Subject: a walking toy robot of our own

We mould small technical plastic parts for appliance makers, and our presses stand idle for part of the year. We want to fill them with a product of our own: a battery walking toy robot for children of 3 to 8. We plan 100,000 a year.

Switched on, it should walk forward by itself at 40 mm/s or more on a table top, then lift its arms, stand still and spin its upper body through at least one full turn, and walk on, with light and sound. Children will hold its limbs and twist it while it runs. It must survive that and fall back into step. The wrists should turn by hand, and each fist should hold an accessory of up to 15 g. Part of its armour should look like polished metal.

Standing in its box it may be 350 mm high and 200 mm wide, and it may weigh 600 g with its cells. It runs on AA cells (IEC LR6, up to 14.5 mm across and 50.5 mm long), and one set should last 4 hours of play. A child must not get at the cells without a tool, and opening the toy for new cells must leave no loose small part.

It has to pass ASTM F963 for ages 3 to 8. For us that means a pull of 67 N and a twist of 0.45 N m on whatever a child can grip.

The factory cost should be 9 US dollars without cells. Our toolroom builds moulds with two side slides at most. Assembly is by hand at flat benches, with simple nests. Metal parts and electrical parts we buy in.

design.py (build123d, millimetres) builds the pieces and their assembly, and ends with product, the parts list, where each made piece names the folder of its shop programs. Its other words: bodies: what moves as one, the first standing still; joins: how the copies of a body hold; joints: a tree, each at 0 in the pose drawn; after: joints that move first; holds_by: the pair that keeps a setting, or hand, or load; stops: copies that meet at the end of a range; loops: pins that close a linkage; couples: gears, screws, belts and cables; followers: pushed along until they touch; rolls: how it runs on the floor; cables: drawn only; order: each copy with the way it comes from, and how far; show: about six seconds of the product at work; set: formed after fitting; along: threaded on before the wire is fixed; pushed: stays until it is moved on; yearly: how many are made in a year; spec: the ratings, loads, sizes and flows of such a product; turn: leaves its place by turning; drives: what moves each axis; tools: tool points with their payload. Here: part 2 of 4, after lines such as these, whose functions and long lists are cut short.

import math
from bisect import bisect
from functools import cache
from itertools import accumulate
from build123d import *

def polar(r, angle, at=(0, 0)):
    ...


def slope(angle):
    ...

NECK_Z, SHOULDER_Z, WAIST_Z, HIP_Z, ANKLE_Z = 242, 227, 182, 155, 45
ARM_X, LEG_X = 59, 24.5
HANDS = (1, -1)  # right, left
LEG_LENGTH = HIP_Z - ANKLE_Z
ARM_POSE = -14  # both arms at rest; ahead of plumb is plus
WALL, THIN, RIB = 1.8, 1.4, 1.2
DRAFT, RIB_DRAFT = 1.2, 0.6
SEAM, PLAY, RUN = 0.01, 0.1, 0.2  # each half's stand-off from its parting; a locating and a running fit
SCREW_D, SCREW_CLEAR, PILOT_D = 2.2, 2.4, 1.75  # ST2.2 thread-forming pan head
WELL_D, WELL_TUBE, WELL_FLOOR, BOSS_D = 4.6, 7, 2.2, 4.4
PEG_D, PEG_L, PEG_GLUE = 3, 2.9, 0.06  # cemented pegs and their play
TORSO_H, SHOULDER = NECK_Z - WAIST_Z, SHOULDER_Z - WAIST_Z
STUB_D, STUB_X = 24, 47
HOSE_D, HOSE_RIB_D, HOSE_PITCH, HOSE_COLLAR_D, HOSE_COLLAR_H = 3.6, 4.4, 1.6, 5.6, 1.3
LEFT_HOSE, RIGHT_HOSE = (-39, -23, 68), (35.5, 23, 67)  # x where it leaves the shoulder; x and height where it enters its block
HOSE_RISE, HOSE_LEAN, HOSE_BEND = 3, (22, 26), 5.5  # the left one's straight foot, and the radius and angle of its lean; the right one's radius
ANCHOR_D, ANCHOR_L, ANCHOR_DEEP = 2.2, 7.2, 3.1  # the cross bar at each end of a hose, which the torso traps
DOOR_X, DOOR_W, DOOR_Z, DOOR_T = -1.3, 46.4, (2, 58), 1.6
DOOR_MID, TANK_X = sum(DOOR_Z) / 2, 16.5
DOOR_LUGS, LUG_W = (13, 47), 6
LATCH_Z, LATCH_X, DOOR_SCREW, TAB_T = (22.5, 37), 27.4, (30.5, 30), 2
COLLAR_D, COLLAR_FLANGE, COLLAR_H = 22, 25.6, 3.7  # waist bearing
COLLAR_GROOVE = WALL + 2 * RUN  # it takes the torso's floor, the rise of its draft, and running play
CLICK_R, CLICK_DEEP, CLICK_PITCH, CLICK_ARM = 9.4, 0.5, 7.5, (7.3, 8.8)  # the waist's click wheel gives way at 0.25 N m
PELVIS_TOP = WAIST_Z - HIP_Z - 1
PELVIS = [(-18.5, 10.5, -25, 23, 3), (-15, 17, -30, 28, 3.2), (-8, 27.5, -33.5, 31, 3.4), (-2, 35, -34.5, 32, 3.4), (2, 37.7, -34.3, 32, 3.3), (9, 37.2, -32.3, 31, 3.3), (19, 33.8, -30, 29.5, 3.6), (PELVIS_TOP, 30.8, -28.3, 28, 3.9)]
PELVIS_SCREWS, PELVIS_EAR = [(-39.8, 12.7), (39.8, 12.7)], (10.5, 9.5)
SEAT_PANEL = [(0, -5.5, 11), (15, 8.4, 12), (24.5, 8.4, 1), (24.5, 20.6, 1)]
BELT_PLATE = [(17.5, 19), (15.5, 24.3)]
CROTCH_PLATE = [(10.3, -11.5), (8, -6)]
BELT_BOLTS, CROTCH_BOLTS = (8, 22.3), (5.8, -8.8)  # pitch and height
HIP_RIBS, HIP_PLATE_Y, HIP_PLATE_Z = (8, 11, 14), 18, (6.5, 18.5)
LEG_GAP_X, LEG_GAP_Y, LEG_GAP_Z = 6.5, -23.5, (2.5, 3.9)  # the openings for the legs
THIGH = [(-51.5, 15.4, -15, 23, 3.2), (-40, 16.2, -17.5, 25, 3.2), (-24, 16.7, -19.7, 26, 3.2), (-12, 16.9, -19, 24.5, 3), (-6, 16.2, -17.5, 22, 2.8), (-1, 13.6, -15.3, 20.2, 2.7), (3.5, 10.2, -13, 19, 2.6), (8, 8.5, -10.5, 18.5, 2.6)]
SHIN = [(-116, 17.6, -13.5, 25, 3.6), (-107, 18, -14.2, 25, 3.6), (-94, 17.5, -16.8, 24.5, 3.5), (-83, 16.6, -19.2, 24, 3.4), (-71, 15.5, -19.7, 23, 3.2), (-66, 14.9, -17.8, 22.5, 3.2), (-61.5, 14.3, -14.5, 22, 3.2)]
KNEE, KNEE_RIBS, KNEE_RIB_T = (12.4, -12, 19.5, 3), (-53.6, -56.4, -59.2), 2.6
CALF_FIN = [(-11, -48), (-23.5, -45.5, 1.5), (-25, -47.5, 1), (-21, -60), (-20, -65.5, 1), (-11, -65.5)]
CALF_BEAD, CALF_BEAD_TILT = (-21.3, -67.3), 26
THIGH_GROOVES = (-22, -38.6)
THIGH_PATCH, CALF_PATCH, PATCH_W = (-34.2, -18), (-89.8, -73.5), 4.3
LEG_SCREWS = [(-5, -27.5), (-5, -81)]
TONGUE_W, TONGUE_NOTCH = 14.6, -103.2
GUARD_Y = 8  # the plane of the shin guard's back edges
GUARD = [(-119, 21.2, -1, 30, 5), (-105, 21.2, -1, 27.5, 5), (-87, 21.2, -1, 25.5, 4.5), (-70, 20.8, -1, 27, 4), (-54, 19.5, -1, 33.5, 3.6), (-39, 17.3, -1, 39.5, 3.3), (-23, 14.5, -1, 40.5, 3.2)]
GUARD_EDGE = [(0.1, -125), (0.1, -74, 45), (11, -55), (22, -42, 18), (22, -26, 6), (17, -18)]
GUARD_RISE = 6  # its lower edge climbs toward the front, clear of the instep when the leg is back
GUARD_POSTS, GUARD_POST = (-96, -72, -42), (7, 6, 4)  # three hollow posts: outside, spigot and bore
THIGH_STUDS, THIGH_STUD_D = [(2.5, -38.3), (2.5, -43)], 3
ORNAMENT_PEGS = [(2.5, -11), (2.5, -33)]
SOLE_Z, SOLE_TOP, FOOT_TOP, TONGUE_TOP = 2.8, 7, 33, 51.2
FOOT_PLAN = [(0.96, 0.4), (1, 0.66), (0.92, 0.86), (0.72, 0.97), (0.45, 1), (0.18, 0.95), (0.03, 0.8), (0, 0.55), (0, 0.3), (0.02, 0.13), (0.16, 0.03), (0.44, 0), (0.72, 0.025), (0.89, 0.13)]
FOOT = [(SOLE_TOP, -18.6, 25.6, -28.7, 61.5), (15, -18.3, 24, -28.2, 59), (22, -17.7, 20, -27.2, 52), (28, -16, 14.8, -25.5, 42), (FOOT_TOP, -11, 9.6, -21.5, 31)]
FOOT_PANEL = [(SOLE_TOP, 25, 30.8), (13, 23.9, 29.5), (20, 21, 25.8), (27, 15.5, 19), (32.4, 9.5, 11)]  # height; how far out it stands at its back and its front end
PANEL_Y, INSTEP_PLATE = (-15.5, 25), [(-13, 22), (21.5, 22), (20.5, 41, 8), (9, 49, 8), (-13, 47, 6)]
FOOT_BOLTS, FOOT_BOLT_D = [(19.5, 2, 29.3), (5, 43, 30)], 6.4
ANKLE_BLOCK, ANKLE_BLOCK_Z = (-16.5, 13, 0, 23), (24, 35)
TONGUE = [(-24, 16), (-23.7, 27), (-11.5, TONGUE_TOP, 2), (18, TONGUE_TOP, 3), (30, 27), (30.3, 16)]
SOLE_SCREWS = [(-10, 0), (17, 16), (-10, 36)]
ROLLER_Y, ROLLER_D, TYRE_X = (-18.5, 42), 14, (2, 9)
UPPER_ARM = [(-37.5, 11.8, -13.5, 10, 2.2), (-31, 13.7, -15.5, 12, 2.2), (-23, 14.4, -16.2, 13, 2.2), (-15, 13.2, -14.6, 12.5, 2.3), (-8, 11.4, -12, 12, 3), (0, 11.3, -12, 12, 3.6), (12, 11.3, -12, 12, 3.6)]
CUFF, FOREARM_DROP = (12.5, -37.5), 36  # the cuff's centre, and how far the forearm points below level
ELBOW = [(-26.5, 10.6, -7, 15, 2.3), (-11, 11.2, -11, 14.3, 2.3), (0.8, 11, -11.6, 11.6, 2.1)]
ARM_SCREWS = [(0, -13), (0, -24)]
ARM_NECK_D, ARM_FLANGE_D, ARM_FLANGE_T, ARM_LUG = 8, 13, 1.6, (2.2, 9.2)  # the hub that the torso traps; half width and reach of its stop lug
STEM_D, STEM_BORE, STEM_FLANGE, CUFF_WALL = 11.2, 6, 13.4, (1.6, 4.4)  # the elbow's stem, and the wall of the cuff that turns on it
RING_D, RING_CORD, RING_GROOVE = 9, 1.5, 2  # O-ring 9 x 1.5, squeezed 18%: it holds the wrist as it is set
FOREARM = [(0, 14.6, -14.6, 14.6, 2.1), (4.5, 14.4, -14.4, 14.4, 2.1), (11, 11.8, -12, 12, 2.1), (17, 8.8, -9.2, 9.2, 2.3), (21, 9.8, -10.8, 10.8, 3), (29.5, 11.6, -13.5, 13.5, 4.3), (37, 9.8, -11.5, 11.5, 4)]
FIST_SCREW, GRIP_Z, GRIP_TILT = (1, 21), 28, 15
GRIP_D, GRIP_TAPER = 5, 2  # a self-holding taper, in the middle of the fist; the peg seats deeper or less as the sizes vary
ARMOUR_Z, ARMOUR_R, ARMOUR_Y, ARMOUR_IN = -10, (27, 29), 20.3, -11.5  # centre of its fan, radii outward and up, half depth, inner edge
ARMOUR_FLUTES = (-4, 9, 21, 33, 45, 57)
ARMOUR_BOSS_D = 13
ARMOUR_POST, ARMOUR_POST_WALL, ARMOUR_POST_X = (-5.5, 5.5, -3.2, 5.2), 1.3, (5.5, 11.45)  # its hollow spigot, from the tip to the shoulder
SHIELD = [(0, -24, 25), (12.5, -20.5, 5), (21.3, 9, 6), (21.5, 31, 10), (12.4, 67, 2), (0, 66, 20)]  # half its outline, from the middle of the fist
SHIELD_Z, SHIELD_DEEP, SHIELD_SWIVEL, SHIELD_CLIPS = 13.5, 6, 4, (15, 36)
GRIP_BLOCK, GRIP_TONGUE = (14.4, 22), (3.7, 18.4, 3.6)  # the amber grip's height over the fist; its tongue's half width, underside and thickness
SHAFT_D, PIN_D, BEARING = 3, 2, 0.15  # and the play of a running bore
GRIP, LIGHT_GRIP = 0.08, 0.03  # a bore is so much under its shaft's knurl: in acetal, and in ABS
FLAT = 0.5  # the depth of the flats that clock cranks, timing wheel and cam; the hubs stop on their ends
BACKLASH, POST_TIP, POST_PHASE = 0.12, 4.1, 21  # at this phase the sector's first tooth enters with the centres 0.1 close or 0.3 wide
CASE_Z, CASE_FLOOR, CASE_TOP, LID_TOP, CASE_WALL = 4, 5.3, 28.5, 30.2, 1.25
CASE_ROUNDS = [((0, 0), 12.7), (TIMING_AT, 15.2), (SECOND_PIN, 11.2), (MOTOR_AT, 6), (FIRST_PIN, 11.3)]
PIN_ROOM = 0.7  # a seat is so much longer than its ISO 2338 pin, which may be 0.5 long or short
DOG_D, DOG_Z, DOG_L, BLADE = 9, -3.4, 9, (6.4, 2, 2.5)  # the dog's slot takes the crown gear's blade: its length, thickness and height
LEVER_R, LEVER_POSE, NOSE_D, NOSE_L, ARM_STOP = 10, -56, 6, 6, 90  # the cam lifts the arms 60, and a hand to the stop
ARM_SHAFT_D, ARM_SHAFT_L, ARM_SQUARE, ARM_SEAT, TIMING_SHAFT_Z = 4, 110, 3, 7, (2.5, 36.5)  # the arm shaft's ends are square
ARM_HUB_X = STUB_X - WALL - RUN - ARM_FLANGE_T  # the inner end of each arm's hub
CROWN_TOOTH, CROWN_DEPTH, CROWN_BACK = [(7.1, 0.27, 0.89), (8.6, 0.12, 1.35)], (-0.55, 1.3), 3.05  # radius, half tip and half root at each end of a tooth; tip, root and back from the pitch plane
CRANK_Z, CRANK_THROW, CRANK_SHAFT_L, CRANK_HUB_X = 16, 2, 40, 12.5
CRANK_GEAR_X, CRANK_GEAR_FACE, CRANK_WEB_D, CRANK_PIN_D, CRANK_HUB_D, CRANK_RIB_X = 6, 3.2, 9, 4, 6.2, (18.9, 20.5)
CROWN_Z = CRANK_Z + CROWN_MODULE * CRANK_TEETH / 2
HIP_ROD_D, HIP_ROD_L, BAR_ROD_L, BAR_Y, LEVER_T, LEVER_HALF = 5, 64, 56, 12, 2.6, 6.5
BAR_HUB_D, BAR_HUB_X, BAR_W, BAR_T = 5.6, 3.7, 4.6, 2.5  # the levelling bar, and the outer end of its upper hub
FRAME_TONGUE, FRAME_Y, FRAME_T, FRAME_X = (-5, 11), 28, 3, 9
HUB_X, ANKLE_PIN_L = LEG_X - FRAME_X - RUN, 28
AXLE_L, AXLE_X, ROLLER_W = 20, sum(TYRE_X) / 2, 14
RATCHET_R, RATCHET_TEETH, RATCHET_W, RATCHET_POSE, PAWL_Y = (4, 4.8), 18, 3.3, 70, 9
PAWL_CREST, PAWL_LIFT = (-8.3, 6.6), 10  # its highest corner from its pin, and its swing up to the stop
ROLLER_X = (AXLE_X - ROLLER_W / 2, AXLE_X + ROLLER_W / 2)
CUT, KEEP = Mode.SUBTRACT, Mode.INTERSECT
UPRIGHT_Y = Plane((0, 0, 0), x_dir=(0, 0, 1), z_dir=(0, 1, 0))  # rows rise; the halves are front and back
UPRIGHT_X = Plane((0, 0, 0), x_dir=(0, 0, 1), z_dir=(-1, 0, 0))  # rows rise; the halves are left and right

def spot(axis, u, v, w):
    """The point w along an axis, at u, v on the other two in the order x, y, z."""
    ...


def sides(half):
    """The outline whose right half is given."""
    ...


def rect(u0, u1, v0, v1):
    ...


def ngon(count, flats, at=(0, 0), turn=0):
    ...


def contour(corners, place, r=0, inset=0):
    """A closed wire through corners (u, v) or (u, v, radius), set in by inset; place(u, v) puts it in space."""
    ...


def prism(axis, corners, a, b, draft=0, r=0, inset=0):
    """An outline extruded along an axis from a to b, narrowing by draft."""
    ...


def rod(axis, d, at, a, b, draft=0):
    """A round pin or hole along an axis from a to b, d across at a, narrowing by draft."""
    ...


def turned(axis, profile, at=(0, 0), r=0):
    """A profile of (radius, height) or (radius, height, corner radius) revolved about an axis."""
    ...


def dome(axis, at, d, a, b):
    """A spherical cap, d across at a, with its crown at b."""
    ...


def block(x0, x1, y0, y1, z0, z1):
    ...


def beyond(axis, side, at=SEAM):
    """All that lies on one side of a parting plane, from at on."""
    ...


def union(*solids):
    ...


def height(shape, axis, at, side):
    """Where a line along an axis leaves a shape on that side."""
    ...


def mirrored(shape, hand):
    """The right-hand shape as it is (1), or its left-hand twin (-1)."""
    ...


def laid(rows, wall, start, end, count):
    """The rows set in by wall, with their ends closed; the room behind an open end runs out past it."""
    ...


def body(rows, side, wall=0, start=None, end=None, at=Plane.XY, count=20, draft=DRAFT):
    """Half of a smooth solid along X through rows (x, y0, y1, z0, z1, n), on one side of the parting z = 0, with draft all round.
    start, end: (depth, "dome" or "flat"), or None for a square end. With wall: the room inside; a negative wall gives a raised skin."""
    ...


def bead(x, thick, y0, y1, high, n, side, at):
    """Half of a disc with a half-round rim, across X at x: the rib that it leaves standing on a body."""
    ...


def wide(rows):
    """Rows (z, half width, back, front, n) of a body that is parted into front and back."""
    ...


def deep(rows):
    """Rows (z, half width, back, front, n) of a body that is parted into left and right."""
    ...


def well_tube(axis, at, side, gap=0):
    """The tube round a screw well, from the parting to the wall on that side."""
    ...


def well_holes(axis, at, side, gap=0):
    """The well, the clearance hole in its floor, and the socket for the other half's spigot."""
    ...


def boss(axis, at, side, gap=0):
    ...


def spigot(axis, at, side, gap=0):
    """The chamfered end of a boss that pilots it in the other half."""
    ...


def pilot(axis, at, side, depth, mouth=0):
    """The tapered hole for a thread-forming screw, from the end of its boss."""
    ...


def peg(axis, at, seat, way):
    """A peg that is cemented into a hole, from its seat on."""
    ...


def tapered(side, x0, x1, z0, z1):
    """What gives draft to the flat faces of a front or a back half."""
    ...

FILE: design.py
def make_battery_door():
    """The door with its relief of tanks and hoses, from the middle of its outer face."""
    half, z0, z1 = DOOR_W / 2, DOOR_Z[0] - DOOR_MID, DOOR_Z[1] - DOOR_MID
    tab, screw_x = LATCH_X - DOOR_X, DOOR_SCREW[0] - DOOR_X
    with BuildPart() as door:
        add(prism("y", rect(-half, half, z0, z1), DOOR_T, 0, 0, 1.5))
        # top plate, manifold and down pipe
        add(prism("y", [(-17.5, 9.6, 2), (17, 9.6, 1.5), (17, 22), (-5, 22), (-5, 14.2), (-17.5, 14.2, 2)], 0.5, -0.35))
        add(prism("y", rect(-17.5, 17.5, 16.6, 27.4), 0.5, -2.8, 25, 5.3))
        add([prism("y", rect(-5.4, 5.4, 6, 18), 0.5, -1.3, 20), prism("y", rect(-2.4, 2.4, 6.5, 18), 0.5, -2.1, 10), prism("y", rect(-6.4, 6.4, 5.2, 6.8), 0.5, -1.7, 8, 0.5)])
        # the nozzle, with a cross in its sunk panel
        add([prism("y", sides([(8.8, -23.3), (5.8, -3)]), 0.5, -2.6, 15, 0.8), prism("y", rect(-3.4, 3.4, -5.3, -1.4), 0.5, -3.1, 5, 0.5), prism("y", rect(-2.1, 2.1, 0.8, 3.8), 0.5, -1.3, 10, 1.2)])
        add(prism("y", sides([(5.2, -17.5), (3.9, -9)]), -3, -2.1, 10, 0.7), mode=CUT)
        add(prism("y", [(-2.4, -13.6), (-0.5, -13.6), (-0.5, -15.8), (0.5, -15.8), (0.5, -13.6), (2.4, -13.6), (2.4, -12.6), (0.5, -12.6), (0.5, -10.6), (-0.5, -10.6), (-0.5, -12.6), (-2.4, -12.6)], -2, -2.5))
        for hand in HANDS:
            # a ribbed tank, and the beaded hose that leads to it
            ribs = [corner for z in (-17, -14.5, -12, -9.5) for corner in ((5.7, z - 0.4), (5.2, z), (5.7, z + 0.4))]
            tank = turned("z", [(0, -25.3), (5.8, -25.3, 5), (5.8, -19.8), (6.1, -19.4), (5.7, -19), *ribs, (5.7, -5.6, 1), (3.8, -5.6), (3.8, -3.2, 1.5), (0, -3.2)], (hand * TANK_X, 2.2))
            add(tank & beyond("y", -1, -0.3))
            beads = [*(polar(6.5, a, (9.8, -3.6)) for a in range(8, 90, 13)), *((x, 2.9) for x in (8.6, 7.1, 5.6)), *((4.2, z) for z in (-2, -0.5, 1, 2.5, 4))]
            turns = [*range(8, 90, 13), 90, 90, 90, 0, 0, 0, 0, 0]
            add([Pos(hand * x, 0, z) * Rot(0, -hand * a, 0) * turned("z", [(0, -0.5), (1.2, -0.5, 0.4), (1.2, 0.5, 0.4), (0, 0.5)]) for (x, z), a in zip(beads, turns)])
        # ports in the manifold and the nozzle, and a pip
        add([turned("y", [(0, -2.9), (0.7, -2.9), (0.9, -2.2), (1.5, -2.2), (1.8, -3.2), (0, -3.2)], (x, 22)) for x in (-10.5, -3.5, 3.5, 10.5)], mode=CUT)
        add([*(rod("y", 2.3, (x, -21), -3, -1.7, 5) for x in (-5.5, 0, 5.5)), *(rod("y", 1.3, (x, -3.3), -4, -2.4, 5) for x in (-1.5, 1.5))], mode=CUT)
        add(turned("y", [(0, 0), (1.1, 0), (1.1, -1, 0.6), (0, -1)], (-15.3, 11.8)))
        # cored from behind, with two lugs that hook under the left lip
        add([prism("y", rect(-14.5, 14.5, 19.6, 24.4), DOOR_T + 1, -0.6, 12, 2.2), prism("y", sides([(6.3, -19), (4.4, -6)]), DOOR_T + 1, -0.6, 12, 0.8),
             *(prism("y", rect(hand * TANK_X - 3.4, hand * TANK_X + 3.4, -22.5, -7), DOOR_T + 1, -1.2, 18, 2.5) for hand in HANDS)], mode=CUT)
        add([prism("y", rect(-half - 1.8, -half + 3, z - DOOR_MID - LUG_W / 2, z - DOOR_MID + LUG_W / 2), DOOR_T + 1.4, DOOR_T + 0.15) for z in DOOR_LUGS])
        add([prism("y", rect(-half, -half + 3, z - DOOR_MID - LUG_W / 2, z - DOOR_MID + LUG_W / 2), DOOR_T + 1, 1) for z in DOOR_LUGS])
        # the ribbed U that makes a notch for a fingernail, and the tab: the screw is driven through it, and stays captive on its waist
        add(prism("z", [(half - 1, 0), (half + 2.1, 0), (half + 2.2, 4), (tab - 2, 4), (tab - 1.9, -TAB_T), (tab - 0.8, -TAB_T), (tab - 0.9, 5.1, 1), (half + 1.1, 5.1, 1), (half + 1, DOOR_T), (half - 1, DOOR_T)], -6, 6) - block(tab - 3, tab, -3, 1, -7, -4.3) - block(tab - 3, tab, -3, 1, 4.3, 7))
        add([*(block(half + 1.5, tab - 1.5, 0.4, 4.5, way * 2.8, way * 4) for way in (1, -1)), prism("y", rect(tab - 1.5, screw_x + 4.2, -4.3, 4.3), 0, -TAB_T)])
        add(rod("y", PILOT_D, (screw_x, 0), 1, -3), mode=CUT)
    return door.part


def hose(path):
    """A ribbed hose of tough nylon along a path in the XZ plane; its plain ends go into the torso, which closes over their cross bars."""
    stub = ANCHOR_DEEP + HOSE_COLLAR_H + 0.75
    with BuildPart() as piece:
        with BuildSketch(Plane(path @ 0, z_dir=path % 0)):
            Circle(HOSE_D / 2)
        sweep(path=path)
        count = int((path.length - 2 * stub) / HOSE_PITCH)
        rib = turned("z", [(0, -0.5), (HOSE_RIB_D / 2, -0.5, 0.45), (HOSE_RIB_D / 2, 0.5, 0.45), (0, 0.5)])
        places = [(stub + (path.length - 2 * stub) * k / count) / path.length for k in range(count + 1)]
        add([Plane(path @ t, x_dir=(0, 1, 0), z_dir=path % t).location * rib for t in places])
        add([rod("y", ANCHOR_D, (end.X, end.Z), -ANCHOR_L / 2, ANCHOR_L / 2) for end in (path @ 0, path @ 1)])
    return piece.part


def make_left_hose():
    """From where it leaves the shoulder."""
    (x0, x1, z1), (lean_r, lean) = LEFT_HOSE, HOSE_LEAN
    knee_at = polar(lean_r, 180 - lean, (lean_r, HOSE_RISE))
    r = (x1 - x0 - knee_at[0]) / (1 + math.cos(math.radians(lean)))
    centre = polar(r, -lean, knee_at)
    with BuildLine(Plane.XZ) as path:
        Line((0, -ANCHOR_DEEP), (0, HOSE_RISE))
        ThreePointArc((0, HOSE_RISE), polar(lean_r, 180 - lean / 2, (lean_r, HOSE_RISE)), knee_at)
        ThreePointArc(knee_at, polar(r, 90, centre), polar(r, 0, centre))
        Line(polar(r, 0, centre), (x1 - x0, z1 - TORSO_H - ANCHOR_DEEP))
    return hose(path.wire())


def make_right_hose():
    """From where it leaves the shoulder."""
    x0, x1, z1 = RIGHT_HOSE
    with BuildLine(Plane.XZ) as path:
        FilletPolyline((0, -ANCHOR_DEEP), (0, z1 - TORSO_H), (x1 - x0 - ANCHOR_DEEP, z1 - TORSO_H), radius=HOSE_BEND)
    return hose(path.wire())


# ================================================================ pelvis
def pelvis_form(side, wall=0):
    return body(wide(PELVIS), side, wall, (1.5, "flat"), (2, "flat"), UPRIGHT_Y, 24)


def leg_openings(side, grow=0):
    x, edge, top = LEG_GAP_X, LEG_GAP_Y - grow, LEG_GAP_Z[side > 0]
    if side > 0:
        opening = prism("y", [(x, -26), (50, -26), (50, top), (22, top, 8), (x + 2.5, -9, 8), (x, -14, 8)], -1, 40, RIB_DRAFT, inset=-grow)
    else:
        opening = prism("z", [(x - grow, 1), (50, 1), (50, edge), (x + 0.5 - grow, edge, 6)], -25, 9) & prism("y", rect(-60, 60, -30, top + grow), 2, -40, RIB_DRAFT)
    return [opening, mirrored(opening, -1)]


def pelvis_notches(side, grow=0):
    """The openings for the legs, the way for the drive dog, and the pocket for the waist's click wheel."""
    return [*leg_openings(side, grow), rod("z", DOG_D + 1 + 2 * grow, (0, 0), PELVIS_TOP - 3, PELVIS_TOP + 1), rod("z", 2 * (CLICK_R + grow), (0, 0), PELVIS_TOP - grow, PELVIS_TOP + 7)]


def click_teeth(side):
    """They stand on the quarter of the pocket that faces the mould's core, so that two of the four noses always catch."""
    tooth = prism("z", [(CLICK_R - CLICK_DEEP, -0.03), (CLICK_R, -0.56), (CLICK_R + 0.3, -0.56), (CLICK_R + 0.3, 0.56), (CLICK_R, 0.56), (CLICK_R - CLICK_DEEP, 0.03)], PELVIS_TOP - 0.5, PELVIS_TOP + COLLAR_H + 0.7)
    return [Rot(0, 0, side * 90 - 45 + CLICK_PITCH * (k + 0.5)) * tooth for k in range(round(90 / CLICK_PITCH))]


def rivet(skin, at, side, d=3.6):
    """A dummy bolt: a ring with a pip in it."""
    y = height(skin, "y", at, side)
    return turned("y", [(r, y + side * h) for r, h in ((0, -1), (d / 2 + 0.1, -1), (d / 2 - 0.1, 0.8), (d / 2 - 0.6, 0.8), (d / 2 - 0.8, 0.4), (0.6, 0.4), (0.4, 0.9), (0, 0.9))], at)


def pelvis_half(side):
    tall = lambda corners, r=0.6, inset=0: prism("y", corners, side * 22, side * 38, RIB_DRAFT, r, inset)
    low, high = pelvis_form(side, -0.6), pelvis_form(side, -1.3)
    floor = PELVIS_TOP + 1
    with BuildPart() as pelvis:
        add(pelvis_form(side))
        if side < 0:
            # the seat panel in its frame
            add(high & (tall(sides(SEAT_PANEL), 0) - prism("y", sides(SEAT_PANEL), -38, -22, RIB_DRAFT, 0, 1.5)))
            add(high & tall(sides(SEAT_PANEL), 0, 2.8))
            # belt and crotch plates with their bolts
            add(low & union(tall(sides(BELT_PLATE)), tall(sides(CROTCH_PLATE)), tall([(-20.5, -3.5), (-16, -6.5), (-13, -2), (-17.5, 1)]), tall([(14, -4), (16.5, -7.5), (20, -4), (17, -1.5)])))
            add([rivet(low, (k * pitch, z), side) for pitch, z in (BELT_BOLTS, CROTCH_BOLTS) for k in (-1, 0, 1)] + [rivet(low, (-16.8, -2.7), side, 3)])
            # a grille on the right, a ribbed lead on the left, and the ribs on the hips
            add(high & union(rod("y", 8.6, (21.5, 0.4), -22, -38, RIB_DRAFT), *(tall(rect(x - 1.2, x + 1.2, z - 0.7, z + 0.7), 0.4) for x, z in ((-23.2, 6.3), (-22.9, 4.3), (-22.3, 2.3), (-21.4, 0.3)))))
            grille = [Pos(21.5, 0, 0.4) * Rot(0, 30, 0) * prism("y", rect(x - 0.5, x + 0.5, -w, w), -38, -28) for x, w in ((-2, 2.2), (0, 3.1), (2, 2.2))]
            add(union(*grille) - low, mode=CUT)
            add(low & union(*(tall([(hand * 10.2, -0.6), (hand * 11.2, 0), (hand * 16, -8.6), (hand * 15, -9.2)], 0) for hand in HANDS)) - tall([(14, -4), (16.5, -7.5), (20, -4), (17, -1.5)], 0.6, -0.3))
            add(low & union(*(prism("y", rect(hand * 26, hand * 45, z - 0.9, z + 0.9), 1, -36, RIB_DRAFT) for hand in HANDS for z in HIP_RIBS)))
        else:  # buckle and codpiece
            add(low & tall(sides([(6, -14), (12, 4), (24, 10), (24, 21)])))
            add(high & union(tall(rect(-7, 7, 10, 19), 1.5), *(tall(rect(-w, w, z, z + 2.2)) for w, z in ((4, -10), (5, -6), (6, -2), (7, 2)))))
            add([rivet(low, (x, 15.5), side, 4.4) for x in (-19, -12.5, 12.5, 19)])
        # a plate on each hip with an ear for the screw, and a lip round each leg's opening
        add(high & union(*(prism("y", rect(hand * 26, hand * 45, *HIP_PLATE_Z), -side, side * HIP_PLATE_Y, RIB_DRAFT) for hand in HANDS)))
        add([low & (opening & beyond("z", 1, PELVIS[1][0])) for opening in leg_openings(side, 1.8)])
        add([prism("y", [(x - math.copysign(6, x), z - 3.4), (x + math.copysign(3.4, x), z - 3.4, 3.39), (x + math.copysign(3.4, x), z + 3.4, 3.39), (x - math.copysign(6, x), z + 3.4)], -side, side * PELVIS_EAR[side > 0], RIB_DRAFT) for x, z in PELVIS_SCREWS])
        # the waist bearing: thrust face, neck and flange
        add([rod("z", 30, (0, 0), floor - 2, floor + 1) & tapered(side, -20, 20, 0, floor), rod("z", COLLAR_D, (0, 0), floor - 1, floor + COLLAR_H - 1)])
        add(rod("z", COLLAR_FLANGE, (0, 0), floor, floor + 5) & tapered(side, -20, 20, floor + COLLAR_GROOVE, floor + COLLAR_H))
        add(beyond("y", side), mode=KEEP)
        # hollowed round the hip frame's socket, the fences behind the leg levers, the ribs that bear the cranks and one that holds the crown gear down
        socket = prism("y", rect(-FRAME_T / 2 - RIB, FRAME_T / 2 + RIB, FRAME_TONGUE[0] - RIB, FRAME_TONGUE[1] + RIB), side * (FRAME_Y - 3), side * 36, -RIB_DRAFT)
        fences = [prism("y", rect(hand * (LEG_X + LEVER_T / 2 + 0.2), hand * (LEG_X + LEVER_T / 2 + 1.4), CRANK_Z - 3, PELVIS_TOP), -side, side * 36, -RIB_DRAFT) for hand in HANDS]
        ribs = [prism("y", rect(*(hand * x for x in CRANK_RIB_X), CRANK_Z - 4.8, PELVIS_TOP), -side, side * 36, -RIB_DRAFT) - rod("x", CRANK_HUB_D + RUN, (0, CRANK_Z), -30, 30) for hand in HANDS]
        ribs += [prism("y", rect(CRANK_GEAR_X, CRANK_GEAR_X + 2.5, CROWN_Z + CROWN_BACK + RUN, PELVIS_TOP), -side, side * 36, -RIB_DRAFT)]
        add(pelvis_form(side, WALL).cut(socket, *fences, *ribs), mode=CUT)
        add([*pelvis_notches(side), prism("y", rect(-FRAME_T / 2, FRAME_T / 2, *FRAME_TONGUE), 0, side * (FRAME_Y + PLAY / 2), inset=-PLAY / 2)], mode=CUT)
        add(click_teeth(side))
        if side > 0:
            add([spigot("y", at, side) for at in PELVIS_SCREWS])
            add([pilot("y", at, side, PELVIS_EAR[1] - 1.2) for at in PELVIS_SCREWS], mode=CUT)
        else:
            add([hole for at in PELVIS_SCREWS for hole in well_holes("y", at, side)], mode=CUT)
    return pelvis.part


def make_pelvis_back():
    return pelvis_half(-1)


def make_pelvis_front():
    return pelvis_half(1)


# ================================================================ legs
# side is the half's side in x; on the right leg 1 is the outer half, and the left leg is its mirror image
def thigh(side, wall=0):
    return body(deep(THIGH), -side, wall, (2, "flat"), (2.5, "flat"), UPRIGHT_X, 26)


def shin(side, wall=0):
    return body(deep(SHIN), -side, wall, (1, "flat") if wall <= 0 else None, (1.5, "flat"), UPRIGHT_X, 22)


def knee(side, wall=0):
    return body(deep([(z, *KNEE) for z in (-68, -56, -45)]), -side, wall, None, None, UPRIGHT_X, 4)


@cache
def leg_room(side, wall=WALL):
    return union(thigh(side, wall), knee(side, wall), shin(side, wall))


def leg_notches(side, grow=0):
    """Open in the parting: the lever's slot, the notches for the foot's tongue, and the holes for the guard's posts."""
    return [prism("x", rect(-LEVER_HALF - 0.5, LEVER_HALF + 0.5, 4.4, 12), -side, side * (LEVER_T / 2 + PLAY / 2 + grow), inset=-grow),
            prism("x", rect(-25, 30, -125, TONGUE_NOTCH + grow), -side, side * (TONGUE_W / 2 + 0.6 + grow), RIB_DRAFT),
            *(rod("y", GUARD_POST[1] + PEG_GLUE + 2 * grow, (0, z), 19.5, 30) for z in GUARD_POSTS)]

def leg_windows():
    """Through the inner wall: the hip rod's bore, and the slot in which the bar's hub swings."""
    return [rod("x", HIP_ROD_D + BEARING, (0, 0), -HUB_X - 1, 1, -RIB_DRAFT), prism("x", rect(BAR_Y - BAR_HUB_D / 2 - 0.3, BAR_Y + BAR_HUB_D / 2 + RUN, -4.6, 4.6), -2, -20, -RIB_DRAFT, BAR_HUB_D / 2)]


def patch(skin, span, side):
    """A ribbed plate on the back of a leg."""
    z0, z1 = span
    bars = [(z0, z1 - 8.6), *((z - 1.6, z) for z in (z1 - 5.6, z1 - 2.8, z1))]
    return skin & union(*(prism("x", rect(-30, -10, *bar), -side, side * PATCH_W, RIB_DRAFT) for bar in bars))


@cache
def plain_leg_half(side):
    """What the right and the left leg share."""
    gap, (half, back, front, n) = LEVER_T / 2, KNEE
    with BuildPart() as leg:
        add([thigh(side), knee(side), shin(side)])
        # knee bellows, the bead over the calf, and the calf's patch
        add([bead(z, KNEE_RIB_T, back - 1.1, front + 1.1, half + 1.1, n, -side, UPRIGHT_X) for z in KNEE_RIBS])
        add(Pos(0, *CALF_BEAD) * Rot(-CALF_BEAD_TILT, 0, 0) * bead(0, 4.2, 0, 27, 17, 2.5, -side, UPRIGHT_X))
        add(patch(shin(side, -0.9), CALF_PATCH, side))
        add(thigh_groove(side, THIGH_GROOVES[0]), mode=CUT)
        if side > 0:
            add(prism("x", CALF_FIN, SEAM, 2.8, 3))
        else:
            add(rod("x", 9, (0, 0), -HUB_X, -7.5, -DRAFT))
        # hollowed round the screw posts and the bearings of hip and ankle
        post = boss if side > 0 else well_tube
        posts = [post("x", LEG_SCREWS[0], side, gap), post("x", LEG_SCREWS[1], side), rod("x", HIP_ROD_D + 3, (0, 0), side * gap, side * 20, -RIB_DRAFT),
                 rod("x", 5.6, (0, -LEG_LENGTH), side * (TONGUE_W / 2 + 0.1), side * 20, -RIB_DRAFT)]
        fence = lambda z, half, x: prism("x", rect(BAR_Y - RIB / 2, BAR_Y + RIB / 2, z - half, z + half), side * x, side * 20, -RIB_DRAFT)
        posts.append(fence(-LEG_LENGTH, 3, (ANKLE_PIN_L + PIN_ROOM) / 2))  # keeps the bar's pin in the foot
        if side > 0:  # a fence keeps the bar on its rod, and a rib ties the hip's bearing to the boss that holds the lever
            posts.append(fence(0, 7, BAR_HUB_X + RUN))
            posts.append(prism("x", [(y + hand * RIB / 2, z) for hand, (y, z) in ((-1, (0, 0)), (1, (0, 0)), (1, LEG_SCREWS[0]), (-1, LEG_SCREWS[0]))], gap + 0.5, 20, -RIB_DRAFT))
        add(leg_room(side).cut(*posts), mode=CUT)
        add(leg_notches(side), mode=CUT)
        add(rod("x", 5.6, (0, -LEG_LENGTH), side * (TONGUE_W / 2 + 0.1), side * 10, -RIB_DRAFT))
        add(rod("x", SHAFT_D + PLAY / 2, (0, -LEG_LENGTH), side * (ANKLE_PIN_L + PIN_ROOM) / 2, 0, -RIB_DRAFT), mode=CUT)
        if side > 0:
            add([spigot("x", LEG_SCREWS[0], side, gap), spigot("x", LEG_SCREWS[1], side)])
            add([pilot("x", LEG_SCREWS[0], side, 14, -gap), pilot("x", LEG_SCREWS[1], side, 13.5), rod("x", HIP_ROD_D + BEARING, (0, 0), HIP_ROD_L / 2 - LEG_X + 1, 0, -RIB_DRAFT)], mode=CUT)
            add([rod("x", PEG_D + PEG_GLUE, at, 12, 20) for at in ORNAMENT_PEGS], mode=CUT)
        else:
            add([*well_holes("x", LEG_SCREWS[0], side, gap), *well_holes("x", LEG_SCREWS[1], side), *leg_windows()], mode=CUT)
    return leg.part


def thigh_groove(side, z):
    return prism("x", rect(-30, 35, z - 0.55, z + 0.55), -side, side * 20, -RIB_DRAFT) - thigh(side, 0.5)


def leg_half(hand, side):
    with BuildPart() as leg:
        add(plain_leg_half(side))
        if hand * side > 0:
            add(thigh_groove(side, THIGH_GROOVES[1]), mode=CUT)
        if hand > 0:
            add(patch(thigh(side, -0.9), THIGH_PATCH, side) - thigh(side, 1))
        if hand > 0 and side < 0:
            # the blister inside the right thigh
            add(turned("x", [(0, -11), (6.2, -11), (6, -15.4), (4.5, -18.6, 5), (0, -18.6)], (13, -26)) - thigh(side, 1))
        if hand < 0 and side > 0:
            # two studs under the holster
            add([dome("x", at, THIGH_STUD_D + 0.6, (x := height(thigh(side), "x", at, side)) - 0.4, x + 1) for at in THIGH_STUDS])
        if hand < 0:
            mirror(about=Plane.YZ, mode=Mode.REPLACE)
    return leg.part


def make_right_leg_outer():
    return leg_half(1, 1)


def make_right_leg_inner():
    return leg_half(1, -1)


def make_left_leg_outer():
    return leg_half(-1, 1)


def make_left_leg_inner():
    return leg_half(-1, -1)


def guard_form(wall=0):
    return body(wide(GUARD), 1, wall, None, (8, "flat"), UPRIGHT_Y, 26)


def guard_edge(grow=0):
    """What lies behind the shin guard's edges."""
    return prism("x", [*GUARD_EDGE, (-20, -18), (-20, -125)], -60, 60, inset=-grow)


def guard_hem():
    """What lies under the shin guard's lower edge."""
    return Pos(0, 0, GUARD[0][0]) * Rot(GUARD_RISE, 0, 0) * block(-30, 30, -5, 40, -10, 0)


def guard_post(z):
    """A hollow post from the guard to the leg, whose spigot is cemented into the leg's seam."""
    (outside, spigot_r, inside), lean = (d / 2 for d in GUARD_POST), slope(DRAFT)
    seat = max(height(thigh(1) if z > THIGH[0][0] else shin(1), "y", (0.1, z + way * outside), 1) for way in (1, -1)) + PEG_GLUE - GUARD_Y
    tip, root = seat - PEG_L, GUARD[-1][3]
    return turned("y", [(inside, tip), (spigot_r - 0.3, tip), (spigot_r - 0.03, tip + 0.3), (spigot_r, seat), (outside, seat), (outside + (root - seat) * lean / 2, root), (inside - (root - tip) * lean / 2, root)], (0, z))


def make_shin_guard():
    """From the hip axis' height, in the plane of its back edges."""
    with BuildPart() as guard:
        add(guard_form())
        # hollowed and trimmed round three posts, the top one over the knee
        posts = [guard_post(z) for z in GUARD_POSTS]
        add([guard_form(THIN + 0.1).cut(*posts), guard_edge().cut(*posts)], mode=CUT)
        add(guard_hem(), mode=CUT)
    return guard.part


def ornament_room(room):
    """The hollow of an ornament, round the posts of its pegs, and the thigh that it lies on."""
    return [room.cut(*(rod("x", PEG_D + 0.5, at, 10, 30, -RIB_DRAFT) for at in ORNAMENT_PEGS)), thigh(1, -PEG_GLUE)]


def ornament_pegs():
    return [peg("x", at, height(thigh(1), "x", at, 1) - 0.1, -1) for at in ORNAMENT_PEGS]


def radio_form(wall=0):
    """A dial, a ribbed case and an eight-sided foot."""
    y = ORNAMENT_PEGS[0][0]
    case = prism("z", [(10, y - 7.5), (24.6, y - 7, 3), (26.4, y, 6), (24.6, y + 7, 3), (10, y + 7.5)], -36, -17, inset=wall)
    return union(rod("x", 13.4 - 2 * wall, (y, -11), 10 - wall, 25.7 - wall, 2), case & prism("x", rect(-20, 20, -36 + wall, -17 - wall), 9 - wall, 30, DRAFT),
                 prism("x", ngon(8, 13.6, (y - 1, -41.3), 22.5), 10 - wall, 25 - wall, 2, inset=wall), prism("x", rect(y - 4.5, y + 4.5, -40, -12), 10 - wall, 23.5 - wall, DRAFT, inset=wall))


def make_thigh_radio():
    """The ornament of the right thigh, from the hip axis in the leg's parting."""
    y = ORNAMENT_PEGS[0][0]
    with BuildPart() as radio:
        add(radio_form())
        # the dial's knob, the foot's cap, three bars, and a wing on each side
        add([turned("x", [(0, 25), (4.2, 25), (4.2, 26.5, 0.5), (3, 26.5), (2.8, 26), (2, 27.6, 2), (0, 27.6)], (y, -11)), prism("x", ngon(8, 11.5, (y - 1, -41.3), 22.5), 24.9, 27.2, 42)])
        add([prism("x", rect(y - 3.5, y + 3.5, z, z + 2), 24, 26.9, 5, 0.5) for z in (-31.5, -27.5, -23.5)])
        for hand in HANDS:
            add(prism("x", [(y + hand * 6, -16), (y + hand * 10, -13.3), (y + hand * 16, -16), (y + hand * 14.5, -36), (y + hand * 6, -36)], 17, 20.5, 4, 0.6))
            add([prism("x", rect(y + hand * 9.3, y + hand * 12.3, -33, -18), 20, 22.2, 15, 1.4), turned("x", [(0, 20), (2.2, 20), (2.2, 22.8, 1.6), (0, 22.8)], (y + hand * 10.8, -20))])
        add(ornament_room(radio_form(THIN)), mode=CUT)
        add(ornament_pegs())
    return radio.part


def holster_form(wall=0):
    y = ORNAMENT_PEGS[0][0]
    return prism("x", [(y - 6, -35.3), (y + 6, -35.3), (y + 7, -12), (y + 8.5, -4.2), (y - 8.5, -4.2), (y - 7, -12)], 12 - wall, 25.6 - wall, 1.5, 1 + wall, wall)


def make_thigh_holster():
    """The ornament of the left thigh."""
    y = ORNAMENT_PEGS[0][0]
    with BuildPart() as holster:
        add(holster_form())
        add([prism("x", rect(y - 10.5, y + 10.5, -28, -12), 18, 22, 3, 1), *(prism("x", rect(y - 4, y + 4, z, z + 2.2), 25, 26.2, 10, 0.6) for z in (-32, -28, -24))])
        add(ornament_room(holster_form(THIN)), mode=CUT)
        add(ornament_pegs())
        mirror(about=Plane.YZ, mode=Mode.REPLACE)
    return holster.part


# ================================================================ feet, drawn for the right one
def footprint(z, x0, x1, y0, y1):
    points = [(x0 + (x1 - x0) * u, y0 + (y1 - y0) * v, z) for u, v in FOOT_PLAN]
    return Wire([Edge.make_spline(points, periodic=True, parameters=list(range(len(points) + 1)))])


def last(rows, wall=0):
    """A smooth solid that rises through rows (z, x0, x1, y0, y1) of the foot's plan."""
    rows = [(rows[0][0] - 1 - wall / 4, rows[0][1] - 0.03, rows[0][2] + 0.03, rows[0][3] - 0.03, rows[0][4] + 0.03), *rows[1:]]
    whole = Solid.make_loft([footprint(*row) for row in laid(rows, wall, None, None, 10)])
    return whole & beyond("z", -1, wall - rows[-1][0] + 0.02)


def panel_print(z, back, front, wall=0):
    """The side panel's plan at one height; its ends lean in."""
    y0, y1 = (y + way * (wall + (z - SOLE_TOP) * slope(2.5)) for y, way in zip(PANEL_Y, (1, -1)))
    a, b, c, d = Vector(3, y0, z), Vector(back, y0, z), Vector(front, y1, z), Vector(3, y1, z)
    return Wire([Edge.make_line(a, b), Edge.make_spline([b, (b + c) / 2 + Vector(1.5, 0, 0), c], parameters=[0, 1, 2]), Edge.make_line(c, d), Edge.make_line(d, a)])


def side_panel(wall=0):
    rows = [(z, 0, back, 0, front) for z, back, front in [(SOLE_TOP - 2, FOOT_PANEL[0][1] + 0.3, FOOT_PANEL[0][2] + 0.3), *FOOT_PANEL[1:]]]
    whole = Solid.make_loft([panel_print(z, back, front, wall) for z, _, back, _, front in laid(rows, wall, None, None, 12)])
    return whole & beyond("z", -1, wall - rows[-1][0] + 0.02)


def tongue(wall=0):
    return prism("x", TONGUE, -12, 12, inset=wall) & prism("z", rect(-TONGUE_W / 2 - 0.45, TONGUE_W / 2 + 0.45, -30, 35), 14, 55, 0.9, inset=wall)


@cache
def foot_form(wall=0):
    ankle = prism("z", rect(*ANKLE_BLOCK), ANKLE_BLOCK_Z[0], ANKLE_BLOCK_Z[1] - wall, DRAFT, 2.5, wall)
    return union(last(FOOT, wall), side_panel(wall), tongue(wall), ankle)


def axle_seats():
    """For the axles of rollers and pawls, half in the sole and half in the foot."""
    half = (AXLE_L + PIN_ROOM) / 2
    return [rod("x", PIN_D + PLAY / 2, (y + dy, SOLE_TOP), AXLE_X - half, AXLE_X + half) for y in ROLLER_Y for dy in (0, PAWL_Y)]


def ankle_holes():
    return [rod("x", SHAFT_D + RUN, (0, ANKLE_Z), -12, 12), rod("x", SHAFT_D + PLAY / 2, (BAR_Y, ANKLE_Z), -12, 12)]


@cache
def right_foot():
    with BuildPart() as foot:
        add(foot_form())
        # instep plate and two dummy bolts
        add(last(FOOT, -0.8) & prism("z", INSTEP_PLATE, 12, 40, RIB_DRAFT))
        for x, y, top in FOOT_BOLTS:
            add([rod("z", FOOT_BOLT_D, (x, y), top - 1.2, 19, -2), prism("z", ngon(6, FOOT_BOLT_D - 1.2, (x, y)), top - 1.5, top, 2)])
        add(beyond("z", 1, SOLE_TOP), mode=KEEP)
        # hollowed round the screw bosses, the ribs that press the axles into the sole, and the pawls' stops
        ribs = [prism("z", rect(x, x + RIB, y - 3, y + PAWL_Y + 2.5), SOLE_TOP - 1, 52, -RIB_DRAFT) for y in ROLLER_Y for x in (ROLLER_X[0] - RUN - RIB - 0.1, ROLLER_X[1] + RUN + 0.1)]
        stop_y, stop_z = polar(math.hypot(*PAWL_CREST), math.degrees(math.atan2(*PAWL_CREST[::-1])) - PAWL_LIFT, (PAWL_Y, SOLE_TOP))
        ribs += [prism("z", rect(ROLLER_X[0] - 0.9, ROLLER_X[0] + RATCHET_W - 0.5, y + stop_y - RIB / 2, y + stop_y + RIB / 2), stop_z, 52, -RIB_DRAFT) for y in ROLLER_Y]
        add(foot_form(WALL).cut(*ribs, *(rod("z", BOSS_D, at, SOLE_TOP - 1, 40, -RIB_DRAFT) for at in SOLE_SCREWS)), mode=CUT)
        add([*(rod("z", 3.4, (x, y), 15, top - 2.2, 2) for x, y, top in FOOT_BOLTS), prism("z", rect(-5.4, 5.4, BAR_Y - 4.5, BAR_Y + 4.5), 46, 55), *ankle_holes()], mode=CUT)
        add(axle_seats(), mode=CUT)
        add([Pos(0, 0, SOLE_TOP) * spigot("z", at, 1) for at in SOLE_SCREWS])
        add([Pos(0, 0, SOLE_TOP) * pilot("z", at, 1, 14) for at in SOLE_SCREWS], mode=CUT)
    return foot.part


def sole_form(wall=0):
    levels, (_, x0, x1, y0, y1), (_, back, front) = ((SOLE_Z + wall, wall + 0.4), (SOLE_TOP, wall)), FOOT[0], FOOT_PANEL[0]
    return union(Solid.make_loft([footprint(z, x0 + e, x1 - e, y0 + e, y1 - e) for z, e in levels], ruled=True),
                 Solid.make_loft([Pos(0, 0, z - SOLE_TOP) * panel_print(SOLE_TOP, back - e, front - e, e) for z, e in levels], ruled=True))


def roller_windows(grow=0):
    """A cross for each roller: long for the tyre, short for the ratchets."""
    return [union(*(prism("z", rect(x0 - RUN, x1 + RUN, y - half, y + half), 0, SOLE_TOP + 1, inset=-grow) for (x0, x1), half in ((ROLLER_X, 5.2), (TYRE_X, 6.9)))) for y in ROLLER_Y]


@cache
def right_sole():
    with BuildPart() as sole:
        add(sole_form())
        saddles = [prism("z", rect(x0, x1, y - 3, y + PAWL_Y + 2.5), SOLE_TOP + 3, SOLE_Z, -RIB_DRAFT) for y in ROLLER_Y for x0, x1 in ((AXLE_X - AXLE_L / 2 - 1.35, ROLLER_X[0] - RUN - 0.15), (ROLLER_X[1] + RUN + 0.15, AXLE_X + AXLE_L / 2 + 1.35))]
        add(sole_form(WALL).cut(*saddles, *(rod("z", WELL_TUBE, at, SOLE_TOP + 3, SOLE_Z, -RIB_DRAFT) for at in SOLE_SCREWS)), mode=CUT)
        add([*roller_windows(), *axle_seats()], mode=CUT)
        add([Pos(0, 0, SOLE_TOP) * hole for at in SOLE_SCREWS for hole in well_holes("z", at, -1)], mode=CUT)
    return sole.part


def handed(piece, hand):
    with BuildPart() as twin:
        add(mirrored(piece, hand))
    return twin.part


def make_right_foot():
    return right_foot()


def make_left_foot():
    return handed(right_foot(), -1)


def make_right_sole():
    return right_sole()


def make_left_sole():
    return handed(right_sole(), -1)


# ================================================================ arms, drawn for the right one
ELBOW_AT = Pos(0, *CUFF) * Rot(-90 - FOREARM_DROP, 0, 0)  # z along the forearm, -y toward the thumb


def stem(wall=0):
    """The wrist's journal, with the groove for its O-ring and the flange that keeps the forearm on."""
    r, flange, end = STEM_D / 2, STEM_FLANGE / 2, CUFF_WALL[1] + RUN
    low, high = (sum(CUFF_WALL) / 2 + way * RING_GROOVE / 2 for way in (-1, 1))
    if wall:
        return rod("z", STEM_BORE + 2 * (WALL - wall), (0, 0), -4, 9)
    return turned("z", [(0, -4), (r, -4), (r, low - 0.05), (RING_D / 2, low + 0.05), (RING_D / 2, high - 0.05), (r, high + 0.05), (r, end), (flange, end + 0.1), (flange, end + 1.6), (0, end + 1.8)])


def arm_form(side, wall=0):
    parts = [body(deep(UPPER_ARM), -side, wall, (2.5, "flat"), (8, "flat"), UPRIGHT_X, 28), ELBOW_AT * body(deep(ELBOW), -side, wall, (8, "dome"), (1.2, "flat"), UPRIGHT_X, 16)]
    return union(*parts, (ELBOW_AT * stem(wall)) & beyond("x", side, -1 if wall else SEAM))


def arm_hub():
    """The neck that runs in the torso's shoulder, and the flange behind it; its lug points up when the arm is at rest."""
    (half, reach), x0 = ARM_LUG, ARM_HUB_X - ARM_X
    x1 = x0 + ARM_FLANGE_T
    flange = union(rod("x", ARM_FLANGE_D, (0, 0), x0, x1), Rot(-ARM_POSE, 0, 0) * prism("x", rect(-half, half, 0, reach), x0, x1))
    return union(flange & prism("z", [(x0, -10), (x1 - 0.1, -10), (x1, 0), (x1 - 0.1, 10), (x0, 10)], -12, 12), rod("x", ARM_NECK_D, (0, 0), x0, -10))


def armour_post(a, b, draft, inset=0):
    return prism("x", rect(*ARMOUR_POST), a, b, draft, 3.9, inset)


@cache
def upper_arm_half(side):
    (tip, shoulder), floor = ARMOUR_POST_X, ARM_SHAFT_L / 2 + 0.3 - ARM_X
    with BuildPart() as arm:
        add(arm_form(side))
        if side < 0:
            add([rod("x", 9, (0, 0), STUB_X + RUN - ARM_X, -10, -DRAFT), arm_hub()])
            posts = [*(well_tube("x", at, side) for at in ARM_SCREWS), rod("x", ARM_SHAFT_D + 3.4, (0, 0), floor + RIB, -15, -RIB_DRAFT)]
        else:
            posts = [*(boss("x", at, side) for at in ARM_SCREWS), armour_post(tip - ARMOUR_POST_WALL, 15, -RIB_DRAFT, -ARMOUR_POST_WALL)]
        add(arm_form(side, WALL).cut(*posts), mode=CUT)
        if side < 0:
            # the blind socket for the shaft's square, eased toward its mouth
            square = ngon(4, ARM_SQUARE - LIGHT_GRIP, turn=45 + LEVER_POSE - ARM_POSE)
            add([prism("x", square, floor, floor - ARM_SEAT), prism("x", square, floor - ARM_SEAT, -17, -2)], mode=CUT)
            add([hole for at in ARM_SCREWS for hole in well_holes("x", at, side)], mode=CUT)
        else:
            add([spigot("x", at, side) for at in ARM_SCREWS])
            add([*(pilot("x", at, side, 9.5) for at in ARM_SCREWS), armour_post(shoulder, tip - PEG_GLUE / 2, RIB_DRAFT, -PEG_GLUE / 2)], mode=CUT)
    return arm.part


def make_right_arm_outer():
    return upper_arm_half(1)


def make_right_arm_inner():
    return upper_arm_half(-1)


def make_left_arm_outer():
    return handed(upper_arm_half(1), -1)


def make_left_arm_inner():
    return handed(upper_arm_half(-1), -1)


def forearm_form(side, wall=0):
    return body(deep(FOREARM), -side, wall, (2, "flat"), (4, "flat"), UPRIGHT_X, 26)


GRIP_AT = Pos(0, 0, GRIP_Z) * Rot(GRIP_TILT, 0, 0)  # the hole in the fist runs along -y


def forearm_notches(grow=0):
    """The cuff's mouth, the bore that turns on the elbow's stem, and the hole in the fist for a weapon's peg."""
    floor, bearing = CUFF_WALL[0] + grow, rod("z", STEM_D + 0.25 + 2 * grow, (0, 0), 0, CUFF_WALL[1] + 1)
    return [turned("z", [(0, -1), (12.3 + grow, -1), (12 + grow, floor - 0.2), (0, floor + 0.1)]), bearing, GRIP_AT * rod("y", GRIP_D - GRIP + 2 * grow, (0, 0), 0, -20, -GRIP_TAPER)]


@cache
def forearm_half(side):
    """Half of the right gauntlet with its fist, from the middle of the cuff."""
    with BuildPart() as forearm:
        add(forearm_form(side))
        # the gaps between the fingers
        add([prism("x", rect(y - 0.5, y + 0.5, 33.5, 45), -side, side * 15, -RIB_DRAFT) - forearm_form(side, 0.6) for y in (-6, 0, 6)], mode=CUT)
        if side < 0:  # the fingertips and the thumb
            add(forearm_form(side, -0.9) & union(*(prism("x", rect(y - 2.3, y + 2.3, 26.5, 33), -5, -15, DRAFT, 1.8) for y in (-3, 3, 9))))
            add(prism("x", [(-10, 21), (-3.5, 22), (-3.5, 29.5), (-9, 32.5)], -5, -13, 10, 2))
        # hollowed round the cuff's wall, which the screw closes on the stem's O-ring
        wall = prism("x", rect(-20, 20, -1, CUFF_WALL[1]), -side, side * 20, -RIB_DRAFT)
        ribs = [GRIP_AT * prism("x", rect(-6, -6 + RIB, -5, 5), -side, side * 20, -RIB_DRAFT)]
        add(forearm_form(side, WALL).cut(wall, *ribs, (well_tube if side > 0 else boss)("x", FIST_SCREW, side)), mode=CUT)
        add(forearm_notches(), mode=CUT)
        if side > 0:
            add(well_holes("x", FIST_SCREW, side), mode=CUT)
        else:
            add(spigot("x", FIST_SCREW, side))
            add(pilot("x", FIST_SCREW, side, 8), mode=CUT)
    return forearm.part


def make_forearm_back():
    return forearm_half(1)


def make_forearm_palm():
    return forearm_half(-1)


def make_left_forearm_back():
    return handed(forearm_half(1), -1)


def make_left_forearm_palm():
    return handed(forearm_half(-1), -1)


def melon(outline, half):
    """A loft from boss to boss; outline(at) draws a section with at(inset, angle), which shrinks toward the bosses."""
    def cut(t):
        y, k = half * math.copysign(abs(math.sin(t)) ** 0.85, t), math.cos(t) ** 0.85
        return Wire(outline(lambda inset, a: Vector(polar(k * (ARMOUR_R[0] - inset), a)[0], y, ARMOUR_Z + polar(k * (ARMOUR_R[1] - inset), a)[1])))
    return Solid.make_loft([cut(math.radians(a)) for a in range(-80, 81, 10)])


def armour_fan():
    angles, arc = ARMOUR_FLUTES, Edge.make_three_point_arc
    def outline(at):
        flutes = [edge for a, b in zip(angles, angles[1:]) for edge in (arc(at(0.9, a), at(0, (a + b) / 2), at(-0.3, b - 1.8)), Edge.make_line(at(-0.3, b - 1.8), at(0.9, b)))]
        return [*flutes, arc(at(0.9, angles[-1]), at(0.2, 85), at(1.5, 112)), arc(at(1.5, 112), at(1, 240), at(0.9, angles[0]))]
    return melon(outline, ARMOUR_Y)


def armour_room(wall=THIN, reach=ARMOUR_IN - 3):
    def outline(at):
        top, bottom = at(0.7 + wall, 88), at(0.7 + wall, -88)
        ends = [Vector(reach, p.Y, p.Z + way * (p.X - reach) * slope(2)) for p, way in ((top, 1), (bottom, -1))]
        return [Edge.make_spline([at(0.9 + wall, a) if abs(a) < 88 else (top if a > 0 else bottom) for a in range(-88, 89, 22)]), Edge.make_line(top, ends[0]), Edge.make_line(*ends), Edge.make_line(ends[1], bottom)]
    return melon(outline, ARMOUR_Y - wall)


def make_shoulder_armour():
    """A fan of flutes between two slotted bosses, with two rolled rims toward the neck; the same on both sides."""
    level, r, y = Plane.XY.offset(ARMOUR_Z), ARMOUR_R[1] + 1.5, ARMOUR_Y + 0.8
    with BuildPart() as armour:
        add(armour_fan())
        # the rolled rims; trimmed below and toward the neck
        add([bead(ARMOUR_IN + 2.7 + k * 4.9, 6.4, -y, y, r + 0.3 * (1 - k), 2.35, 1, level) for k in (0, 1)])
        add(prism("y", [(-30, ARMOUR_Z + 3), (-8, ARMOUR_Z + 0.5), (-2, ARMOUR_Z - 4.8), (4, ARMOUR_Z - 4.9), (35, ARMOUR_Z + 0.5), (35, -50), (-30, -50)], -30, 30), mode=CUT)
        add(beyond("x", -1, -ARMOUR_IN), mode=CUT)
        for way in (1, -1):
            add(turned("y", [(radius, way * w, *edge) for radius, w, *edge in ((0, y - 3.2), (ARMOUR_BOSS_D / 2, y - 3.2), (ARMOUR_BOSS_D / 2 - 0.1, y + 0.3, 0.6), (3.7, y + 0.3), (3.5, y + 1.2, 0.4), (0, y + 1.2))], (0, ARMOUR_Z)))
            add(Pos(0, 0, ARMOUR_Z) * Rot(0, -20, 0) * prism("y", rect(-4, 4, -0.55, 0.55), way * (y + 2), way * (y + 0.5)), mode=CUT)
        # hollowed round the post, whose spigot is cemented into the arm
        tip, shoulder = ARMOUR_POST_X
        post = union(armour_post(shoulder, 30, -RIB_DRAFT, -0.5), armour_post(shoulder, tip, RIB_DRAFT)) - armour_post(tip - 1, 30, RIB_DRAFT, ARMOUR_POST_WALL - PLAY)
        add(armour_room() - post, mode=CUT)
    return armour.part


def shield_form(wall=0):
    """A dish whose rim lies on z = 0; the skirt stands for 2, and a bevel runs in to the face."""
    lines = [contour(sides(SHIELD), lambda u, v: Vector(u, v, z), inset=inset) for z, inset in ((-wall, wall * 0.97), (2 - wall / 2, wall + 0.1), (SHIELD_DEEP + THIN - wall, 4.5 + wall / 2))]
    return Solid.make_loft(lines, ruled=True)


def make_shield():
    """Its outer face is."""
    half, y, thick = GRIP_TONGUE
    with BuildPart() as shield:
        add(shield_form())
        for hand in HANDS:
            # two clips and three ribs on each edge
            add([prism("z", rect(hand * (x - 2), hand * (x + 2.2), v - 5, v + 5), 0, 2.6, 3, 1.2) for x, v in zip((21.2, 20.1), SHIELD_CLIPS)])
            add([prism("z", rect(hand * 20.3, hand * 22.3, v - 0.6, v + 0.6), 0, 2.2, 3) for v in (22.5, 25, 27.5)])
        # a diamond with a boss
        add([prism("z", sides([(0, -14), (9, 24), (0, 54)]), SHIELD_DEEP, SHIELD_DEEP + THIN + 0.7, 20, 1), dome("z", (0, 24), 10, SHIELD_DEEP + THIN, SHIELD_DEEP + THIN + 1.9)])
        # hollowed round the socket for the grip's tongue
        add(shield_form(THIN) - prism("z", rect(-half - RIB, half + RIB, y - RIB, y + thick + RIB), SHIELD_DEEP - 3.5, 12, -RIB_DRAFT), mode=CUT)
        add(prism("z", rect(-half, half, y, y + thick), 0, SHIELD_DEEP, inset=-PEG_GLUE / 2), mode=CUT)
    return shield.part


def make_shield_grip():
    """From the middle of the fist; its peg goes into the fist, and its tongue into the shield."""
    (half, y, thick), (foot, top) = GRIP_TONGUE, GRIP_BLOCK
    radius = lambda y: GRIP_D / 2 + y * slope(GRIP_TAPER)
    with BuildPart() as grip:
        add(prism("y", rect(-4.2, 4.2, -5.5, 6), foot, top, DRAFT, 0.6))
        add(prism("y", rect(-half, half, 3, SHIELD_Z + SHIELD_DEEP), y, y + thick))
        add(turned("y", [(0, 2), (radius(2) - 0.5, 2), (radius(2.8), 2.8), (radius(foot + 1), foot + 1), (0, foot + 1)]))
        # cored from above
        add(turned("y", [(0, top + 1), (2.2, top + 1), (2, foot + 2), (1.2, foot + 1), (1, 6), (0, 6)]), mode=CUT)
    return grip.part


# ================================================================ drive; nothing of it shows
def teeth(axis, level, module, count, shift=0, tip=None, only=None, turn=0):
    """The sketch of involute teeth of 20 degrees, one of them centred at turn; only: so many teeth, and the rest of the rim plain."""
    pitch, pressure = module * count / 2, math.radians(20)
    base, root = pitch * math.cos(pressure), pitch - module * (1.25 - shift)
    low, tip = max(base, root), tip or pitch + module * (1 + shift)

    def involute(r):
        angle = math.acos(min(base / r, 1))
        return math.tan(angle) - angle

    def at(r, angle, flank=0):
        half = (math.pi / 2 + 2 * shift * math.tan(pressure) - BACKLASH / 2 / module) / count + involute(pitch) - involute(r)
        return spot(axis, *polar(r, angle + flank * math.degrees(half)), level)

    arc, line, edges = Edge.make_three_point_arc, Edge.make_line, []
    angles = [turn + 360 / count * k for k in range(only or count)]
    for this, following in zip(angles, [*angles[1:], angles[0] + 360]):
        edges += [line(at(root, this, -1), at(low, this, -1))] if low > root else []
        edges += [arc(*(at(r, this, -1) for r in (low, (low + tip) / 2, tip))), line(at(tip, this, -1), at(tip, this, 1))]
        edges += [arc(*(at(r, this, 1) for r in (tip, (low + tip) / 2, low)))]
        edges += [line(at(low, this, 1), at(root, this, 1))] if low > root else []
        edges += [arc(at(root, this, 1), at(root, (this + following) / 2), at(root, following, -1))]
    return Face(Wire(edges))


def meshing(turn, count, way, mate):
    """How a gear of mate teeth stands when it lies in the direction way from one that stands at turn."""
    return way + 180 + 180 / mate - (turn - way) * count / mate


def bore(axis, d, a, b, at=(0, 0)):
    """A hole from a to b, with a lead-in at a."""
    way = math.copysign(1, b - a)
    return turned(axis, [(0, a - way), (d / 2 + 0.25, a - way), (d / 2 + 0.25, a), (d / 2, a + way * 0.3), (d / 2, b), (0, b)], at)


def flat_bore(axis, d, a, b):
    """A press fit for a shaft of d whose flat faces +y."""
    return bore(axis, d - GRIP, a, b) - beyond("y", 1, (d - GRIP) / 2 - FLAT)


def case_outline():
    """Corners of the belt line round the gears."""
    normals = [math.atan2(b[1] - a[1], b[0] - a[0]) - math.acos((r - s) / math.dist(a, b)) for (a, r), (b, s) in zip(CASE_ROUNDS, CASE_ROUNDS[1:] + CASE_ROUNDS[:1])]
    bends = [(normals[k] - normals[k - 1]) % math.tau for k in range(len(normals))]
    return [(*polar(r / math.cos(bend / 2), math.degrees(normal - bend / 2), at), r) for (at, r), normal, bend in zip(CASE_ROUNDS, normals, bends)]

def case_form(wall=0):
    return prism("z", case_outline(), CASE_TOP + wall, CASE_Z + wall * (CASE_FLOOR - CASE_Z) / CASE_WALL, RIB_DRAFT, inset=wall * 0.99 - 0.25)
